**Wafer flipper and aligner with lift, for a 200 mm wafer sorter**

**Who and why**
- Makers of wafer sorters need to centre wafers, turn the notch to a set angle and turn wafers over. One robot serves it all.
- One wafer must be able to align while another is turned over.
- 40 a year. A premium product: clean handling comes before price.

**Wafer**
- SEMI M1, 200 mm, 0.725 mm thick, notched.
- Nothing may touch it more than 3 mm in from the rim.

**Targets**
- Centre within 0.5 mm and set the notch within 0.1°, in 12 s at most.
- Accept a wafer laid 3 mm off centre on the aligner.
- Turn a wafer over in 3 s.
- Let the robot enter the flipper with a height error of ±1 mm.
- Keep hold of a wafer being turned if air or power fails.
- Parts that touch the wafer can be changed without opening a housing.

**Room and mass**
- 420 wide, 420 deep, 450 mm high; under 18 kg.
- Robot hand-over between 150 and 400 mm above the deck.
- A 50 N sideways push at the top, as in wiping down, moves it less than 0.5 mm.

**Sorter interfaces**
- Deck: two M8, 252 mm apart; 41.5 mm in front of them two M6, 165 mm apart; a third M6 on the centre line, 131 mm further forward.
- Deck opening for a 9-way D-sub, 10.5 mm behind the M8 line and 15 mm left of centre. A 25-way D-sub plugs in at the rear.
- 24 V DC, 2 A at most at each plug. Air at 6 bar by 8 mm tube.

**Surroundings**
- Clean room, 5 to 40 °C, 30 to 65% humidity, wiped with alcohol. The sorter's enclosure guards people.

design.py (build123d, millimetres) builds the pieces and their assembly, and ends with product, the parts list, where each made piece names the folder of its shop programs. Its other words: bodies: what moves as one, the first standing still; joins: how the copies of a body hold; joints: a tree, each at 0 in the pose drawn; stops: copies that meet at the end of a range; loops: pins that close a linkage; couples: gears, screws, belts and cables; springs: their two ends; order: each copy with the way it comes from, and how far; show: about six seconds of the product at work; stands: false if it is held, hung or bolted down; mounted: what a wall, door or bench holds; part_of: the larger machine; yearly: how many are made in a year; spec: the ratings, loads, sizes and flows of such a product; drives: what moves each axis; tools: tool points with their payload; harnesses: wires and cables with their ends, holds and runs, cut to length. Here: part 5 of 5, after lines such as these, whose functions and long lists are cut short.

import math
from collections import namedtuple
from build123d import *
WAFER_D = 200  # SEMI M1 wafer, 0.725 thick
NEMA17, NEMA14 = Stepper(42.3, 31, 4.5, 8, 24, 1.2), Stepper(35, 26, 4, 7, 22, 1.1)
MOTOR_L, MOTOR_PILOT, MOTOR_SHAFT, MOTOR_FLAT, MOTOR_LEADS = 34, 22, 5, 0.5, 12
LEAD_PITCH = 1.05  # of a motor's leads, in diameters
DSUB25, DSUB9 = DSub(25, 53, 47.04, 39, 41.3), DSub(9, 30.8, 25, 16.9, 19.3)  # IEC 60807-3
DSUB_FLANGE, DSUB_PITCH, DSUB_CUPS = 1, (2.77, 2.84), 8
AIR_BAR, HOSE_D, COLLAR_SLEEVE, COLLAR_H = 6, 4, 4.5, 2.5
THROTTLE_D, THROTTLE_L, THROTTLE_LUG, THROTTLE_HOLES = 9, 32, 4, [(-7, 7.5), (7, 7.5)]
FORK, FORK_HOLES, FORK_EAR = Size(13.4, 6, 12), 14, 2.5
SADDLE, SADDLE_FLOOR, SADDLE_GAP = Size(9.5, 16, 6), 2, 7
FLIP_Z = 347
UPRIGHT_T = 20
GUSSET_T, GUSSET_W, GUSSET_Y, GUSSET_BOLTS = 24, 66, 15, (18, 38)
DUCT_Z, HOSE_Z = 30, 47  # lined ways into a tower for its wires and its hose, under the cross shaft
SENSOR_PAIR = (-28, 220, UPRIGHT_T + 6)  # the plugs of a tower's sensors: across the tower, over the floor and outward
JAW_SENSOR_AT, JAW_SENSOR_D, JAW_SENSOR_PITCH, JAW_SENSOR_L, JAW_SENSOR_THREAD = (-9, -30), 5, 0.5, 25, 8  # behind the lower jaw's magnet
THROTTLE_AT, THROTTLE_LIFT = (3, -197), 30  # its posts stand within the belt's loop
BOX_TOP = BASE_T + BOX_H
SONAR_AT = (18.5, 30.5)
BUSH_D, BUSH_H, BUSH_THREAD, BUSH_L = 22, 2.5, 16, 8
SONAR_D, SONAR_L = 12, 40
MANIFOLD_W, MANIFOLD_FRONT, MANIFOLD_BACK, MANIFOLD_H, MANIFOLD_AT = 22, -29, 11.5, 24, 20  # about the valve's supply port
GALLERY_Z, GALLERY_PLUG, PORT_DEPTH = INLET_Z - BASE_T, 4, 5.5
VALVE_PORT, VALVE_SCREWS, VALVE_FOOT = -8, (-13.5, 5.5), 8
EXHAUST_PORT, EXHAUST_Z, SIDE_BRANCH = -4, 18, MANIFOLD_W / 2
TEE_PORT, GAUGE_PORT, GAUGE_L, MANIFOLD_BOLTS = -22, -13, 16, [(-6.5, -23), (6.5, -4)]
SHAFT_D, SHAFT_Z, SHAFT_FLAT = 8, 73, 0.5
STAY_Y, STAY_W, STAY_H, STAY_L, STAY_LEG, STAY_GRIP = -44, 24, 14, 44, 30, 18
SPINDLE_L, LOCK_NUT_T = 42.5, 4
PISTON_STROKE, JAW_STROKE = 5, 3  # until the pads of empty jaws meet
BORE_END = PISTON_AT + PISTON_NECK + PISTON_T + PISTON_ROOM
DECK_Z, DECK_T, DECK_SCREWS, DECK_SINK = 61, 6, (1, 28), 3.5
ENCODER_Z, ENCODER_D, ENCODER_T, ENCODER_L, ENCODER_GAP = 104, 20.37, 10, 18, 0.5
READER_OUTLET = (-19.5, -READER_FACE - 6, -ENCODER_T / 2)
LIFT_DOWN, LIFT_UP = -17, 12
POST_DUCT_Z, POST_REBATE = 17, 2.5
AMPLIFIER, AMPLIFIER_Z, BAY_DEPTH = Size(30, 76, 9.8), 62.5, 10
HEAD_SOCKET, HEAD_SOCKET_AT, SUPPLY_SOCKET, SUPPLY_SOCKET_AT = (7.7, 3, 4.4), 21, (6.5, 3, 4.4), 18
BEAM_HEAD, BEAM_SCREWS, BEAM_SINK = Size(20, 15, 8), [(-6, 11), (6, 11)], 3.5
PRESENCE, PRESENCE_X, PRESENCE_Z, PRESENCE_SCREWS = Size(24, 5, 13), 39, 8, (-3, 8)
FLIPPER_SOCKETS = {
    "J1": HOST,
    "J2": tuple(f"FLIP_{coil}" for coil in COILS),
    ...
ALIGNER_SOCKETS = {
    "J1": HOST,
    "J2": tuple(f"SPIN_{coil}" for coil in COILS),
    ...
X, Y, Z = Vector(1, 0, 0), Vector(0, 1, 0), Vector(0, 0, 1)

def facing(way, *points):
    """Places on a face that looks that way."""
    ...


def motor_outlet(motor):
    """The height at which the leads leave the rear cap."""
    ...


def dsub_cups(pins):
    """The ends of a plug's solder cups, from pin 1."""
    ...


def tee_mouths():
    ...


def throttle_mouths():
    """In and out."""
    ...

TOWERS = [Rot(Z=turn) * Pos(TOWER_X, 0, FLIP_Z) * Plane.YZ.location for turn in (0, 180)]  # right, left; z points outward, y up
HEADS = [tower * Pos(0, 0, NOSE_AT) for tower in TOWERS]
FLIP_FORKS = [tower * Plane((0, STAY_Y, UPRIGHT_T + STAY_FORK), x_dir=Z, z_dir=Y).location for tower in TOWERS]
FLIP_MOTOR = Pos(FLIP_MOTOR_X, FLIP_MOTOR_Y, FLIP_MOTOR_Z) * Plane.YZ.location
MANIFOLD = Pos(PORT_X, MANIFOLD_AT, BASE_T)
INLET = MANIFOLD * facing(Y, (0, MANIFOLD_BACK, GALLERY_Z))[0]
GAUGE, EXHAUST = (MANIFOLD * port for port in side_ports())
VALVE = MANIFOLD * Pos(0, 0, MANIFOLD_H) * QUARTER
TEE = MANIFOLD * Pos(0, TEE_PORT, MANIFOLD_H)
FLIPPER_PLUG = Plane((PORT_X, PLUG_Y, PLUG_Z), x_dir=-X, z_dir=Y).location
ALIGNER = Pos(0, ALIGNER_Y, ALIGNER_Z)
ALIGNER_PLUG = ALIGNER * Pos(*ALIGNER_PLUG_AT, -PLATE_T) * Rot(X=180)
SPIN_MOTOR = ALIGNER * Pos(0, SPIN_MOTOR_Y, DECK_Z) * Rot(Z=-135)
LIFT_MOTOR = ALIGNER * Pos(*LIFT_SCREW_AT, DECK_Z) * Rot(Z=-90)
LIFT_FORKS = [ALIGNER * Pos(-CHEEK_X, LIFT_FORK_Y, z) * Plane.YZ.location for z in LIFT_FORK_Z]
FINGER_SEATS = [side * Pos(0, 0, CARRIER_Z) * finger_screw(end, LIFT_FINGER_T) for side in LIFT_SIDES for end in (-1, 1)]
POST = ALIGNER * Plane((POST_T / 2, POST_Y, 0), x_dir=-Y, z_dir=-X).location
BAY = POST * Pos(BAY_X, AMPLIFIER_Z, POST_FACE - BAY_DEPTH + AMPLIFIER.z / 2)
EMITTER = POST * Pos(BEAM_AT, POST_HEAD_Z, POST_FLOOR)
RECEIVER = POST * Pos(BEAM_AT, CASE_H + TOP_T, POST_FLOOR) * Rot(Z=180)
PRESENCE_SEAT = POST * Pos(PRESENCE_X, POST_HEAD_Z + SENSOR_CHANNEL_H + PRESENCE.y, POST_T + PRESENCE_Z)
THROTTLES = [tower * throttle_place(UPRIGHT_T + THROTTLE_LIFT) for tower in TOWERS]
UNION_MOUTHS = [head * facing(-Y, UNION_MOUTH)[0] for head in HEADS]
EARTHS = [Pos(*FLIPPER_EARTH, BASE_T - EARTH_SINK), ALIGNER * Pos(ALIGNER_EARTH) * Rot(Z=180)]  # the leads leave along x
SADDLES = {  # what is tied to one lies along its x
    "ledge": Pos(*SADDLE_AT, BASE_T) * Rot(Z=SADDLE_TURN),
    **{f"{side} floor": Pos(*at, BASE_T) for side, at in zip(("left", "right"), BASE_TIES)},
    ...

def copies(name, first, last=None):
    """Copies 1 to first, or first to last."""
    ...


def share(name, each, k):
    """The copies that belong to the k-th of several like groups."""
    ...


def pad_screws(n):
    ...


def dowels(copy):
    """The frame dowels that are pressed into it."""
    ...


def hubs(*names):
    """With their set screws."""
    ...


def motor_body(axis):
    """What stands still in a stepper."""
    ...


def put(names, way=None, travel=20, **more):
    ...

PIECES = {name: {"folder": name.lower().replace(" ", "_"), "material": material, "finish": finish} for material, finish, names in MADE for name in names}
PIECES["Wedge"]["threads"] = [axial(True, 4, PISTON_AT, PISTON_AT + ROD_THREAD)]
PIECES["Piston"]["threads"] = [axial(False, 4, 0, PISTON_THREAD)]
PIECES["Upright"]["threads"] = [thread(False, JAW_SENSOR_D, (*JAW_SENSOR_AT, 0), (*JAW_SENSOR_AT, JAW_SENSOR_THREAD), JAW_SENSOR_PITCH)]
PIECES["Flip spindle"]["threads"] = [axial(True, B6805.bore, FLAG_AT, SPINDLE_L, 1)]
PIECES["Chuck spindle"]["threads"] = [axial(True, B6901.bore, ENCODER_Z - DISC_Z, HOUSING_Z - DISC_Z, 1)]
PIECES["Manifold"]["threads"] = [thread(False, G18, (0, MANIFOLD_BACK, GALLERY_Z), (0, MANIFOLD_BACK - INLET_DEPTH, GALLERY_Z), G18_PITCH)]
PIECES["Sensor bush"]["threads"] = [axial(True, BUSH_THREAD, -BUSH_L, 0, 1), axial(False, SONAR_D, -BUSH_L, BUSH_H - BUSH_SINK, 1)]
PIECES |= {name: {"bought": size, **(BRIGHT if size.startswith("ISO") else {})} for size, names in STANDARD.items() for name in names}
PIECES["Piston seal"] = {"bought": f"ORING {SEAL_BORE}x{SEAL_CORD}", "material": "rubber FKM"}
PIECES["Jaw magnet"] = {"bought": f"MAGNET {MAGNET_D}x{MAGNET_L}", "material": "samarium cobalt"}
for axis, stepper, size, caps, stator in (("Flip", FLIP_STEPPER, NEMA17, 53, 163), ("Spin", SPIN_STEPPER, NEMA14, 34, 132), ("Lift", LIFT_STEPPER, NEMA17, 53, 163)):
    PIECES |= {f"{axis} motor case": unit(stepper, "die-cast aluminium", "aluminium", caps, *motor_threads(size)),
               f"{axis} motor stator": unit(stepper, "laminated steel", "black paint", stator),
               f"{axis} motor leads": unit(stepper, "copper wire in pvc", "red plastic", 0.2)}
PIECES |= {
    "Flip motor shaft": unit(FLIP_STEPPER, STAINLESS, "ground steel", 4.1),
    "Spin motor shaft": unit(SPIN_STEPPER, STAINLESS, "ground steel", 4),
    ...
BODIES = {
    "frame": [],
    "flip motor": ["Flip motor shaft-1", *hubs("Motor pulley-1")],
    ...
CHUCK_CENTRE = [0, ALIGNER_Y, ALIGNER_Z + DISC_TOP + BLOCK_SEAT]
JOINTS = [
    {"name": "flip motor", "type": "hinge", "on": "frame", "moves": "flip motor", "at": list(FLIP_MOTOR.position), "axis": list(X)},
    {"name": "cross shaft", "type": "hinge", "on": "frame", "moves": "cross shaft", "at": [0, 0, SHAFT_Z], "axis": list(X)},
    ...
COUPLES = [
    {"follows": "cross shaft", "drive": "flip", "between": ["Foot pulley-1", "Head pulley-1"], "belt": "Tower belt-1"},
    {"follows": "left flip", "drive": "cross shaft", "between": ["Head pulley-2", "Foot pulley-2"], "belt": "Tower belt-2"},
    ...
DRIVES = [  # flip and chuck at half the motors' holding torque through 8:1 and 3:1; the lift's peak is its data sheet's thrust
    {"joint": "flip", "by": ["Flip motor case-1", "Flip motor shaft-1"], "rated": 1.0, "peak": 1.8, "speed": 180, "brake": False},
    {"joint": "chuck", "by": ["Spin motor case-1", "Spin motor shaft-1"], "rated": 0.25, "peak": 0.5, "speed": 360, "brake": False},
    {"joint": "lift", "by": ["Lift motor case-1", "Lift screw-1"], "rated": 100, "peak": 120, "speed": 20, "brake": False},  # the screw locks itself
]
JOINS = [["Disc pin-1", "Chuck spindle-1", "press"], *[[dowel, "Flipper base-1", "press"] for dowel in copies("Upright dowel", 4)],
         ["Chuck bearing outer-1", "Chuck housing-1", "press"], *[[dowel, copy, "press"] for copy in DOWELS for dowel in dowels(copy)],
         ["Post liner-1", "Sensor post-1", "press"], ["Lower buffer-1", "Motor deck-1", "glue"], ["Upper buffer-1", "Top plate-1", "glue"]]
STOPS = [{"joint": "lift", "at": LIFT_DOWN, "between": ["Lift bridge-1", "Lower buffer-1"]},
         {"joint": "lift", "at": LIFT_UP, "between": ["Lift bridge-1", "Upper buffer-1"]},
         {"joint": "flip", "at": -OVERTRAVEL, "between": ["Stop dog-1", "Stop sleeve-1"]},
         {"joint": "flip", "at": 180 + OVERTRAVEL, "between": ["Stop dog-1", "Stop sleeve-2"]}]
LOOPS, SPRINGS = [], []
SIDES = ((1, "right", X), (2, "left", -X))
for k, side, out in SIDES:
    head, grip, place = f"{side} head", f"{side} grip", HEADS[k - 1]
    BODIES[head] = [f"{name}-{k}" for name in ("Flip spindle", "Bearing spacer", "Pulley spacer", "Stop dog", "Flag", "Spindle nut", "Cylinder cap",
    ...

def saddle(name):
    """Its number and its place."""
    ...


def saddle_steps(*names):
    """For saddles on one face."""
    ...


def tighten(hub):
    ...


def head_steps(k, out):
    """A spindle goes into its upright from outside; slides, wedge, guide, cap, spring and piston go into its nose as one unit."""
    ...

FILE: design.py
def tower_steps(k, side, out):
    """The endless belt is hung on the head pulley; the foot pulley is hooked into it and slid on, and the idler comes last."""
    return [
        {"group": f"half shaft {k}", "steps": [put(f"Cross shaft-{k}"), put([f"Shaft bearing inner-{k}", f"Shaft bearing outer-{k}"], out, 40)]},
        put(f"@half shaft {k}", out, 170), put(f"Shaft spacer-{k}", out, 30), put(f"Stop dog-{k}", out, 30), put(f"Head pulley-{k}", out, 30), put(f"Flag-{k}", out),
        put(f"Spindle nut-{k}", out), *tighten(f"Head pulley-{k}"), put([f"Union {part}-{k}" for part in ("stem", "elbow", "collar")], out),
        put(f"Tower belt-{k}", in_place="wound"), put(f"Foot pulley-{k}", out, 30), *tighten(f"Foot pulley-{k}"),
        put(f"Eccentric-{k}", out), put([f"Idler inner-{k}", f"Idler outer-{k}"], out), put(f"Idler washer-{k}", out), put(f"Eccentric screw-{k}", out, 40),
        put(share("Stop sleeve", 2, k), out), put(share("Stop screw", 2, k), out, 30),
        {"group": f"stay {k}", "steps": [put(f"Union stay-{k}"), put(f"Light fork-{k}", Z), put(share("Fork screw", 2, k), Z)]},
        put(f"@stay {k}", path=[list(Z * -12), list(out * 60)]), put(share("Stay screw", 2, k), out, 60),
        *saddle_steps(*[f"{side} tower {n}" for n in (1, 2, 3)]),
        put(share("Throttle post", 2, k), out, 40), put([f"Throttle body-{k}", f"Throttle needle-{k}", *share("Throttle collar", 2, k)], out),
        put(share("Throttle screw", 2, k), out, 50),
    ]


def jaw_steps(n, out, up):
    return [
        {"group": f"tooth pad {n}", "steps": [put(f"Tooth pad-{n}"), put(share("Pad insert", 2, n), -up)]},
        {"group": f"jaw {n}", "steps": [put(f"Jaw bar-{n}"), put(f"Fork pad-{n}", -up), put(f"@tooth pad {n}", -up), put(pad_screws(n), up),
                                        put(f"Jaw-{n}", up), put(share("Bar screw", 4, n), -up), put(f"Jaw magnet-{n}", out)]},
        put(f"@jaw {n}", -out, 40), put(f"Jaw screw-{n}", -out, 30),
    ]


# Set screws, spindle nuts, the pistons' threads and all screws on heads and chuck go in with a clean-room threadlocker.
ORDER = [
    put("Flipper base-1"), put(copies("Upright dowel", 4), Z), put(copies("Upright", 2), Z), put(copies("Gusset", 2), Z, 30),
    put(copies("Base washer", 12), -Z), put(copies("Base bolt", 12), -Z, 40),
    *[put(share("Gusset screw", 2, k), out, 40) for k, _, out in SIDES],
    *[put(share("Duct liner", 4, k)[first::2], way) for k, _, out in SIDES for first, way in enumerate((out, -out))],
    *[step for k, _, out in SIDES for step in head_steps(k, out)],
    {"group": "flip motor", "steps": [put("Motor bracket-1"), put([*motor_body("Flip"), "Flip motor shaft-1"], -X, 40), put(copies("Motor washer", 4), X),
                                      put(copies("Flip motor screw", 4), X), put("Motor pulley-1", X), *tighten("Motor pulley-1"), *saddle_steps("motor bracket")]},
    {"group": "valve block", "steps": [put("Manifold-1"), put("Gallery plug-1", -Y), put(["Air inlet-1", "Inlet collar-1"], Y),
                                       put(["Tee stud-1", "Tee body-1", *copies("Tee collar", 2)], Z),
                                       put("Pressure switch-1", -X), put("Exhaust filter-1", -X), put("Valve-1", Z), put(copies("Valve screw", 2), Z, 40)]},
    {"group": "flipper plug", "steps": [put("Plug bracket-1"), put("Flipper plug-1", Y), put(copies("Screw lock", 2), Y),
                                        *saddle_steps("plug bracket 1", "plug bracket 2")]},
    *saddle_steps("left floor", "right floor"), put(copies("Board spacer", 4), Z), put("Flipper board-1", Z), put(copies("Board screw", 4), Z),
    put("@flip motor", Z, 90), put("@valve block", Z, 90), put("@flipper plug", Y, 30), put(copies("Bracket washer", 6), -Z), put(copies("Bracket bolt", 6), -Z, 30),
    put("Earth washer-1", Z), put("Earth screw-1", Z),
    put(["Shaft pulley-1", "Shaft coupling-1"], Z, 40), put("Motor belt-1", in_place="wound"),  # looped over both pulleys before the shaft is pushed through
    *[step for side in SIDES for step in tower_steps(*side)],
    *tighten("Shaft pulley-1"),
    *[step for k, _, out in SIDES for n, up in ((2 * k - 1, Z), (2 * k, -Z)) for step in jaw_steps(n, out, up)],
    put(copies("Coupling screw", 4), Z),  # tightened while both heads clamp a flat steel gauge wafer, which sets them in phase
    *[step for k, _, out in SIDES for step in (put(f"Tower hood-{k}", out, 60), put(share("Hood screw", 6, k), out, 60),
                                               put(f"Tower panel-{k}", out), put(share("Panel screw", 6, k), out))],
    {"group": "box cover", "steps": [put("Box cover-1"), put("Sensor bush-1", Z), put("Bush nut-1", -Z), put("Wafer sensor-1", -Z, 30),
                                     put("Wafer sensor nut-1", -Z, 40)]},
    put("@box cover", path=[list(Y * 8), list(Z * 100)]), put(copies("Box screw", 4), Z), *saddle_steps("ledge"),

    {"group": "bridge", "steps": [put("Lift bridge-1"), put(dowels("Lift bridge-1"), -Y), put("Lift nut-1", -Z), put(copies("Nut screw", 4), -Z),
                                  put("Lift vane-1", Y), put(copies("Vane screw", 2), Y)]},
    {"group": "left cheek", "steps": [put("Left cheek-1"), put(copies("Light fork", 3, 4), X), put(copies("Fork screw", 5, 8), X),
                                      *saddle_steps("cheek 1", "cheek 2", "cheek 3")]},
    {"group": "column", "steps": [put("Lift column-1"), put(dowels("Lift column-1"), -Z)]},
    {"group": "deck", "steps": [
        put("Motor deck-1"), put("Lower buffer-1", Z), put("@column", Z), put(copies("Column bolt", 2), -Z),
        put([*motor_body("Spin"), "Spin motor shaft-1"], -Z, 40), put([*motor_body("Lift"), "Lift screw-1"], -Z, 80), put(copies("Motor washer", 5, 8), Z, 80),
        put(copies("Spin motor screw", 4) + copies("Deck motor screw", 4), Z, 80),
        put(["Lift rail-1", "Lift carriage-1"], -Y), put(["Rail screw-1", "Rail screw-3"], -Y), put("Rail screw-2", -Y, aside={"Lift carriage-1": [0, 0, 16]}),
        put("@bridge", Z, 60), put(copies("Carriage screw", 4), -Y),
        put(copies("Lift arm", 2), -Y), put(copies("Arm screw", 4), -Y), put("Right cheek-1", Y, 60), put("@left cheek", path=[list(X * -90)]),
        *[put(share("Deck screw", 2, k), out) for k, _, out in SIDES], put(dowels("Right cheek-1") + dowels("Left cheek-1"), Z)]},
    {"group": "spindle", "steps": [
        put("Top plate-1"), put("Upper buffer-1", -Z), put("Chuck housing-1", Z, 40), put(copies("Housing screw", 4), Z),
        put(["Chuck bearing inner-1", "Chuck bearing outer-1"], Z), put("Chuck spindle-1", Z, 90),
        put("Chuck spacer-1", -Z, 80), put("Chuck wave washer-1", -Z, 60), put(["Chuck bearing inner-2", "Chuck bearing outer-2"], -Z, 60), put("Chuck nut-1", -Z, 60),
        put("Encoder ring-1", -Z, 50), *tighten("Encoder ring-1"), put(copies("Reader spacer", 2), -Z), put("Encoder reader-1", -Z), put(copies("Reader screw", 2), -Z, 50),
        put("Disc pin-1", Z)]},
    {"group": "sensor hood", "steps": [put("Sensor hood-1"), put("Presence sensor-1", -Z), put(copies("Presence screw", 2), -Z)]},
    {"group": "post", "steps": [
        put("Sensor post-1"), put("Post liner-1", Y), put(["Edge amplifier-1", "Edge emitter-1", "Edge receiver-1"], -X),
        put(copies("Amplifier screw", 2), X), put(copies("Sensor screw", 4), -X),
        put("@sensor hood", -X), put(copies("Sensor hood screw", 2), X, 30), put("Post cover-1", -X), put(copies("Cover screw", 11, 13), -X)]},
    {"group": "disc", "steps": [put("Chuck disc-1"), put(copies("Chuck block", 4), Z), put(copies("Block screw", 8), -Z)]},  # set against a gauge disc
    {"group": "spin drive", "steps": [put(["Motor pulley-2", "Chuck pulley-1"]), put("Chuck belt-1", in_place="wound")]},  # laid round the loose pulleys
    {"group": "aligner", "steps": [
        put("Aligner base-1"), put(dowels("Aligner base-1"), Z), put("Aligner plug-1", -Z), put(copies("Screw lock", 3, 4), -Z),
        put("Earth washer-2", Z), put("Earth screw-2", Z),
        put(copies("Board spacer", 5, 8), Z), put("Aligner board-1", Z), put(copies("Board screw", 5, 8), Z),
        put("@deck", Z, 40), put("@post", path=[list(Z * 8), list(Y * -60)]), put(copies("Frame bolt", 6), -Z, 30),
        put("@spin drive", Z, 90), *tighten("Motor pulley-2"), put("@spindle", Z, 90), *tighten("Chuck pulley-1"), put(copies("Top screw", 6), Z),
        put("Rear cover-1", Z, 160), put("Right cover-1", X, 80), put("Left cover-1", -X, 80), put("Cover screw-1", (1, -1, 0)), put("Cover screw-2", (-1, -1, 0)),
        put(copies("Cover screw", 3, 6), X), put(copies("Cover screw", 7, 10), -X), put(copies("Levelling screw", 3), Z, 30),
        put("@disc", Z), put("Hub cap-1", Z), put("Hub screw-1", Z), put(copies("Lift carrier", 2), Z), put(copies("Carrier screw", 2), Z), put(copies("Lift finger", 4), Z),
        *[put(f"Finger {part}-{n}", Plane(seat).z_dir, 10) for n, seat in enumerate(FINGER_SEATS, 1) for part in ("washer", "screw")]]},
    put("@aligner", -Y, 120),
]


# ================================================================ wiring
DRIVE_FITTED = hubs("Shaft pulley-1")[-1]  # the flipper is wired after this step
BENCH_TIES = ["cheek 1"]  # tied before the cheek is fitted


def end(copy, place, by="lead", **more):
    """The wires leave along the place's z, and stand in a row along its x."""
    plane = Plane(place)
    return {"on": copy, "by": by, "at": list(plane.origin), "out": list(plane.z_dir), "row": list(plane.x_dir), **more}


def host_end(copy, place, size, pins):
    cups = dsub_cups(size.pins)
    return end(copy, place * Pos(0, 0, -DSUB_CUPS) * Rot(X=180), "solder", pins={str(pin): list((place * cups[pin - 1]).position) for pin in pins})


def motor_end(axis, place, size):
    return end(f"{axis} motor leads-1", place * Plane((0, -size.side / 2 - MOTOR_LEADS, motor_outlet(size)), x_dir=X, z_dir=-Y).location, pitch=LEAD_PITCH * size.lead)


def fork_end(n):
    return end(f"Light fork-{n}", (FLIP_FORKS + LIFT_FORKS)[n - 1] * Plane((-FORK.x / 2, 0, FORK_EAR), x_dir=Y, z_dir=-X).location, pitch=1)


def holds(runs, bundle):
    """A tie round one bridge of each saddle that the runs name."""
    bridge = (0, -(SADDLE.y + SADDLE_GAP) / 4, SADDLE.z + bundle / 2)
    found = {name: saddle(name) for name in SADDLES if any(name in run for run in runs)}
    return {name: {"tie": f"Tie saddle-{n}", "at": list(place.from_local_coords(bridge)), "along": list(place.x_dir),
                   **({"after": f"Saddle screw-{n}"} if name in BENCH_TIES else {})} for name, (n, place) in found.items()}


def harness(name, board, socket, ends, wires, *runs, after, plugged=None, bundle=2, cover=None, **plug):
    """From a board's socket to the ends, which share its pins in turn; wires is (size and colour, amps) for each pin of one end. A pair of plugs serves two ends."""
    nets = {"Flipper": FLIPPER_SOCKETS, "Aligner": ALIGNER_SOCKETS}[board][socket]
    pins = [(f"{far}.{pin}", *wire) for far, words in ends.items() for own in [2 * wires if "mates" in words else wires]
            for pin, wire in zip(words.get("pins", range(1, len(own) + 1)), own)]
    return {"name": name, "after": after, "ends": {socket: {"board": f"{board} board-1", "ref": socket, "after": plugged or after, **plug}, **ends}, "holds": holds(runs, bundle),
            "runs": [{"via": run, "cover": cover} if cover else run for run in runs],
            "wires": [[net, f"{socket}.{n}", *pin] for n, (net, pin) in enumerate(zip(nets, pins), 1)]}


def earth(n, name, plug, run, after):
    """From the sorter's earth pin to a ring under the n-th earth screw: it drains static charge from the frame."""
    place = Plane(EARTHS[n - 1])
    ring = {"on": f"Earth screw-{n}", "by": "ring M3", "at": list(place.origin), "out": list(place.x_dir), "row": list(place.z_dir)}
    return {"name": name, "after": after, "ends": {"plug": plug, "ring": ring}, "holds": holds([run], 1.6), "runs": [["plug", *run, "ring"]],
            "wires": [["EARTH", f"plug.{pin}", "ring.1", "AWG22 green-yellow"] for pin in plug["pins"]]}


def hoses(k, side, *runs):
    """From the tee to a tower's throttle, and on to its rotary elbow."""
    inlet, outlet = (THROTTLES[k - 1] * mouth * Pos(0, 0, COLLAR_H) for mouth in throttle_mouths())
    mouths = {"tee": (f"Tee collar-{k}", TEE * tee_mouths()[k - 1] * Pos(0, 0, COLLAR_H)),
              "inlet": (f"Throttle collar-{2 * k - 1}", inlet), "outlet": (f"Throttle collar-{2 * k}", outlet),
              "elbow": (f"Union elbow-{k}", UNION_MOUTHS[k - 1] * Pos(0, 0, COLLAR_H))}
    return [{"name": f"{side} {which} hose", "after": DRIVE_FITTED, "ends": {key: end(*mouths[key], "fitting") for key in (run[0], run[-1])},
             "holds": holds([run], HOSE_D), "runs": [run], "cables": [{"kind": "PU hose 4x2.5 blue", "d": HOSE_D, "from": run[0], "to": run[-1]}]}
            for which, run in zip(("feed", "head"), runs)]


def in_tower(k, x, z, out):
    """A point across a tower, at a height over the floor, and out from its inner face."""
    return list((TOWERS[k - 1] * Pos(x, z - FLIP_Z, out)).position)


def within(frame, *points):
    return [list((frame * Pos(*point)).position) for point in points]


def sensor_plug(k, way, mate, **more):
    """One half of the pair by which a tower's light fork and jaw sensor are changed; the wires leave that way."""
    return {"by": "JST SM 6", "at": in_tower(k, *SENSOR_PAIR), "out": list(way), "row": list(Y), "mates": f"{mate}.pair", **more}


def sensor_run(k, side, duct):
    """From the floor of the box through the duct, and up the tower to the pair."""
    return [f"{side} floor", duct, in_tower(k, 0, DUCT_Z, -GUSSET_T - 2), in_tower(k, 0, DUCT_Z, UPRIGHT_T + 2), in_tower(k, -16, HOSE_Z, UPRIGHT_T + 6),
            f"{side} tower 1", 97, f"{side} tower 2", 36, "pair"]


def sensor_leads(k, side, mate, net):
    runs = [["pair", 35, f"{side} tower 3", 65, in_tower(k, -15, FLIP_Z + STAY_Y + 2, UPRIGHT_T + 4), "fork"],
            [f"{side} tower 3", 60, in_tower(k, -17, FLIP_Z + STAY_Y - 4, UPRIGHT_T + 7), "jaw"]]
    ends = {"pair": sensor_plug(k, Z, mate), "fork": fork_end(k), "jaw": end(f"Jaw sensor-{k}", TOWERS[k - 1] * Pos(*JAW_SENSOR_AT, JAW_SENSOR_L), pitch=1)}
    pins = [(name, f"{far}.{pin}", wire) for far, signal in (("fork", net), ("jaw", f"{side.upper()}_JAW"))
            for pin, (name, wire) in enumerate(zip(("+24V", signal, "GND"), SENSOR_WIRES), 1)]
    return {"name": f"{side.title()} fork", "after": DRIVE_FITTED, "ends": ends, "holds": holds(runs, 2.6), "runs": [{"via": run, "cover": "twisted"} for run in runs],
            "wires": [[name, f"pair.{n}", far, *wire] for n, (name, far, wire) in enumerate(pins, 1)]}


def hose_way(k):
    return in_tower(k, 0, HOSE_Z, -GUSSET_T), in_tower(k, 0, HOSE_Z, UPRIGHT_T + 8), in_tower(k, 0, SHAFT_Z, UPRIGHT_T + THROTTLE_LIFT + THROTTLE_D / 2)


HOST_WIRES = [("AWG22 red", 1.5), ("AWG22 black", 1.5), ("AWG24 orange", 0.3), ("AWG24 black", 0.3),
              ("AWG26 green", 0.01), ("AWG26 yellow", 0.01), ("AWG26 grey", 0.01), ("AWG26 violet", 0.01)]
MOTOR_WIRES = [(f"AWG26 {colour}", 1.3) for colour in ("blue", "red", "black", "green")]  # the spin motor draws only 0.8 A
VALVE_WIRES = [(f"AWG26 {colour}", 0.05) for colour in ("black", "red", "white")]
SENSOR_WIRES = [(f"AWG28 {colour}", 0.05) for colour in ("brown", "black", "blue")]
ENCODER_WIRES = [(f"AWG28 {colour}", 0.05) for colour in ("brown", "green", "yellow", "grey", "white")]
BYPASS = [(6.8, 24), (6.8, 98), (12, 102.2), (24, 102.2), (30, 110)]  # up the sensor post, behind the amplifier
RISER = [(58, 183), (59, 132), (48, 119)]  # down the sensor post, to under the receiver
HARNESSES = [
    harness("Flipper supply", "Flipper", "J1", {"plug": host_end("Flipper plug-1", FLIPPER_PLUG, DSUB25, (9, 21, 8, 20, 2, 3, 7, 6))}, HOST_WIRES,
            ["J1", 32, "plug bracket 1", 39, [-36, 31, 76], "plug"], after=DRIVE_FITTED, bundle=4.4),
    harness("Flip motor", "Flipper", "J2", {"motor": motor_end("Flip", FLIP_MOTOR * Rot(Z=-90), NEMA17)}, MOTOR_WIRES,
            ["J2", 38, [18, -14, 44], "motor"], after=DRIVE_FITTED, cover="twisted"),
    harness("Valve", "Flipper", "J3", {"valve": end("Valve-1", VALVE * Plane((sum(VALVE_SCREWS) / 2, -5, 25), x_dir=X, z_dir=-Y).location, pitch=1.5)}, VALVE_WIRES,
            ["J3", 41, "valve"], after=DRIVE_FITTED, cover="twisted"),
    harness("Left sensors", "Flipper", "J4",
            {"pair": sensor_plug(2, -Z, "Left fork", fitted_in_place=True), "switch": end("Pressure switch-1", GAUGE * Pos(0, 0, GAUGE_L), pitch=1)},
            SENSOR_WIRES, ["J4", 65, [-30, -14, 38], *sensor_run(2, "left", 140)], ["left floor", 36, [-83, -2, 25], "switch"],
            after=DRIVE_FITTED, bundle=3, cover="twisted"),
    harness("Right sensor", "Flipper", "J5", {"pair": sensor_plug(1, -Z, "Right fork", fitted_in_place=True)}, SENSOR_WIRES,
            ["J5", 55, [24, 0, 37], [38, -8, 25], *sensor_run(1, "right", 145)], after=DRIVE_FITTED, bundle=2.6, cover="twisted"),
    sensor_leads(1, "right", "Right sensor", "HOME"),
    sensor_leads(2, "left", "Left sensors", "TURNED"),
    harness("Wafer sensor", "Flipper", "J6", {"sensor": end("Wafer sensor-1", Pos(*SONAR_AT, BOX_TOP + BUSH_H - SONAR_L) * Rot(X=180), pitch=1)}, SENSOR_WIRES,
            ["J6", 85, [2, 28, 42], [0, 14, 43], [14, 14, 45], "sensor"], after=DRIVE_FITTED, cover="twisted"),
    earth(1, "Flipper earth", host_end("Flipper plug-1", FLIPPER_PLUG, DSUB25, [1]), [77, [-36, 33, 85], [-62, 33, 80], "plug bracket 2", 46], after=DRIVE_FITTED),
    *hoses(1, "Right", ["tee", 96, [30, -2, 51], "motor bracket", 185, *hose_way(1), "inlet"], ["outlet", 158, "elbow"]),
    *hoses(2, "Left", ["tee", 185, *hose_way(2), "inlet"], ["outlet", 158, "elbow"]),

    harness("Aligner supply", "Aligner", "J1", {"plug": host_end("Aligner plug-1", ALIGNER_PLUG, DSUB9, (4, 9, 1, 6, 2, 3, 5, 8))}, HOST_WIRES,
            ["J1", 42, "plug"], after="Board screw-8"),
    earth(2, "Aligner earth", host_end("Aligner plug-1", ALIGNER_PLUG, DSUB9, [7]), [42, *within(ALIGNER, (-10, 57, 10))], after="Board screw-8"),
    harness("Spin motor", "Aligner", "J2", {"motor": motor_end("Spin", SPIN_MOTOR * Rot(Z=-90), NEMA14)}, MOTOR_WIRES,
            ["J2", 22, "motor"], after="Top screw-1", cover="twisted"),
    harness("Lift motor", "Aligner", "J3", {"motor": motor_end("Lift", LIFT_MOTOR, NEMA17)}, MOTOR_WIRES,
            ["J3", 33, "motor"], after="Top screw-1", cover="twisted"),
    harness("Lift sensors", "Aligner", "J4", {"low": fork_end(3), "high": fork_end(4)}, SENSOR_WIRES,
            ["J4", 34, "cheek 2", 60, *within(ALIGNER, (-43, 14, DECK_Z), (-43, 12, 82)), "cheek 1", 23, *within(ALIGNER, (-46, 16, 112)), "high"],
            ["cheek 2", 45, *within(ALIGNER, (-44, 18, DECK_Z), (-46, 17, 77)), "low"], after="Top screw-1", bundle=2.6, cover="twisted"),
    harness("Encoder", "Aligner", "J5", {"reader": end("Encoder reader-1", ALIGNER * Pos(0, 0, ENCODER_Z) * facing(-X, READER_OUTLET)[0], pitch=0.8)}, ENCODER_WIRES,
            ["J5", 23, "cheek 3", 85, *within(ALIGNER, (-38, -14, DECK_Z), (-33, -20, 88)), "reader"], after="Top screw-1", bundle=2.6, cover="twisted"),
    harness("Edge amplifier", "Aligner", "J6",
            {"amplifier": end("Edge amplifier-1", BAY * Plane((SUPPLY_SOCKET_AT, -AMPLIFIER.y / 2, 0), x_dir=X, z_dir=-Y).location, "JST GH 4")},
            SENSOR_WIRES, ["J6", 80, *within(POST, (-8, POST_DUCT_Z - 1, 6), (12, POST_DUCT_Z - 1, 6)), "amplifier"],
            after="Top screw-1", cover="twisted", fitted_in_place=True),
    harness("Presence sensor", "Aligner", "J7",
            {"sensor": end("Presence sensor-1", PRESENCE_SEAT * Plane((PRESENCE.x / 2, -PRESENCE.y / 2, 0), x_dir=Z, z_dir=X).location, pitch=1)},
            SENSOR_WIRES, ["J7", 290, *within(POST, (-8, POST_DUCT_Z + 1, 7.5), (11, POST_DUCT_Z + 1, 7.5), (11, 22, 10.5), *[(x, z, 10.8) for x, z in BYPASS],
                                              *[(x, z, 10.5) for x, z in RISER[::-1]]), "sensor"],
            after="Sensor hood screw-1", cover="twisted", fitted_in_place=True, plugged="Top screw-1"),
    {"name": "Edge heads", "after": "Sensor screw-4",
     "ends": {"amplifier": end("Edge amplifier-1", BAY * Plane((HEAD_SOCKET_AT, AMPLIFIER.y / 2, 0), x_dir=X, z_dir=Y).location, "JST GH 5"),
              "emitter": end("Edge emitter-1", EMITTER * Plane((BEAM_HEAD.x / 2, 11, 3), x_dir=Y, z_dir=X).location, pitch=1),
              "receiver": end("Edge receiver-1", RECEIVER * Plane((7, BEAM_HEAD.y, 3), x_dir=X, z_dir=Y).location, pitch=1)},
     "runs": [["amplifier", 115, *within(POST, *[(x, z, 6.5) for x, z in RISER[::-1]]), "emitter"], ["amplifier", 20, "receiver"]],
     "wires": [[net, f"amplifier.{n}", far, f"AWG28 {colour}", 0.03] for n, (net, far, colour) in enumerate((
         ("BIAS", "receiver.1", "white"), ("LIGHT", "receiver.2", "grey"), ("LASER", "emitter.1", "red"), ("MONITOR", "emitter.2", "yellow"),
         ("COMMON", "emitter.3", "black")), 1)]},
]


def airway(frame, start, finish, bore):
    start, finish = within(frame, start, finish)
    return {"of": "air", "bar": AIR_BAR, "in": start, "out": finish, "bore": bore}


# Supplies: 24 V DC from the sorter, 2 A at most at each plug, with separate pins for the logic and for the motors, which the sorter's
# stop circuit cuts; each board makes its own 5 V. Air at 6 bar enters by the 8 mm inlet.
# Flipper board: J1 D-sub 25 (both supplies, RS232, run enable); J2 flip motor (chopper driver, 1.3 A); J3 valve (two low-side switches, 1 W);
#   J4 light fork for 180 degrees, left jaw sensor and pressure switch, J5 light fork for 0 degrees and right jaw sensor, J6 wafer sensor (24 V
#   inputs; those of the jaw sensors are analogue).
# Aligner board: J1 D-sub 9 (as above); J2 spin motor (0.8 A) and J3 lift motor (1.3 A) (chopper drivers); J4 the lift's two light forks and
#   J7 the presence sensor (24 V inputs); J5 encoder (5 V, A, B, index); J6 edge amplifier (24 V, analogue input), into which the leads of
#   emitter and receiver plug inside the post.
# Earth: pin 1 of the D-sub 25 and pin 7 of the D-sub 9 each go to a screw of their own in a base. Threads, dowel holes and seats are not anodised.
#   Serrated washers bond the flipper's base to its bolts, and so to uprights, gussets, brackets and manifold; the box cover drains by its screws, the
#   motor by its bare seat, and each head by its bearings and cartridge.
# Air: inlet, manifold, valve, gallery with the pressure switch, tee, and a 4 mm hose through each gusset and up each tower, by its throttle and
#   rotary elbow into the spindle, where 4.6 bar open the jaws. When the valve vents, or air or a hose fails, the springs close them with 20 N
#   a jaw, and push the air out through the exhaust filter, below the wafer.
# Interlocks: the flip starts only when both jaw sensors read "clamped", and the robot is cleared only when both read "open". The levels of each of
#   the four jaws are taught with the gauge wafer, as shares of its open reading; "clamped" and "empty" lie 0.4 V apart. The light band also
#   measures the offset that the chuck's pocket leaves (0.3 at most), and the robot takes it out when it picks the wafer up.
# Guards: the sorter's enclosure keeps hands from jaws, disc and lift. The chuck turns only while a lift fork is dark, and takes 0.7 s to reach
#   its speed, so that friction holds the wafer three times over.
product = {
    "name": "Wafer flipper and aligner with lift",
    "yearly": 40,
    "part_of": "wafer sorter",
    "stands": False,
    "mounted": ["Flipper base-1", "Aligner base-1"],
    "pieces": PIECES,
    "bodies": BODIES,
    "joins": JOINS,
    "joints": JOINTS,
    "stops": STOPS,
    "loops": LOOPS,
    "couples": COUPLES,
    "springs": SPRINGS,
    "drives": DRIVES,
    "tools": [{"on": "Chuck disc-1", "at": CHUCK_CENTRE, "payload_kg": 0.06}, {"on": "Lift finger-1", "at": CHUCK_CENTRE, "payload_kg": 0.06},
              {"on": "Jaw bar-2", "at": [0, 0, FLIP_Z], "payload_kg": 0.06}],
    "order": ORDER,
    "harnesses": HARNESSES,
    "show": [
        {"move": {"lift": LIFT_UP}, "seconds": 0.6},
        {"move": {"lift": LIFT_DOWN}, "seconds": 1.5},
        {"move": {"chuck": 360}, "seconds": 1.5},
        {"move": {"lift": LIFT_UP, "right grip": PISTON_STROKE, "left grip": PISTON_STROKE}, "seconds": 1.5},
        {"move": {"flip": 180}, "seconds": 1.5},
        {"move": {"right grip": 0, "left grip": 0}, "seconds": 0.4},
    ],
    "spec": {
        "size": [364, 365, 403],
        "grams": 15000,
        "volts": 24, "watts": 45, "bar": AIR_BAR, "wafer": WAFER_D, "range_c": [5, 40], "rpm": 60,
        "mates": [["Chuck block-1", "wafer pocket 200", CHUCK_CENTRE, list(Z)], ["Manifold-1", "G1/8", list(INLET.position), list(Y)],
                  ["Flipper plug-1", "D-sub 25"], ["Aligner plug-1", "D-sub 9"]],
        "work": [{"drive": f"{side} grip", "by": "spring", "out": f"{side} upper jaw", "travel": JAW_STROKE, "newtons": 20} for _, side, _ in SIDES],
        "flows": [airway(MANIFOLD, (0, MANIFOLD_BACK, GALLERY_Z), (0, 0, MANIFOLD_H - 1), 1.2),
                  airway(MANIFOLD, (0, VALVE_PORT, MANIFOLD_H - 1), (0, TEE_PORT, MANIFOLD_H - PORT_DEPTH), 1.2),
                  airway(MANIFOLD, (0, EXHAUST_PORT, MANIFOLD_H - 1), (PORT_DEPTH - MANIFOLD_W / 2, EXHAUST_PORT, EXHAUST_Z), 1.2),
                  *[airway(head, (0, 0, SPINDLE_L), (0, 0, BORE_END - 1), 1.2) for head in HEADS]],
        "loads": [{"in": copy, "bar": AIR_BAR} for copy in ("Manifold-1", *copies("Flip spindle", 2))],
    },
}
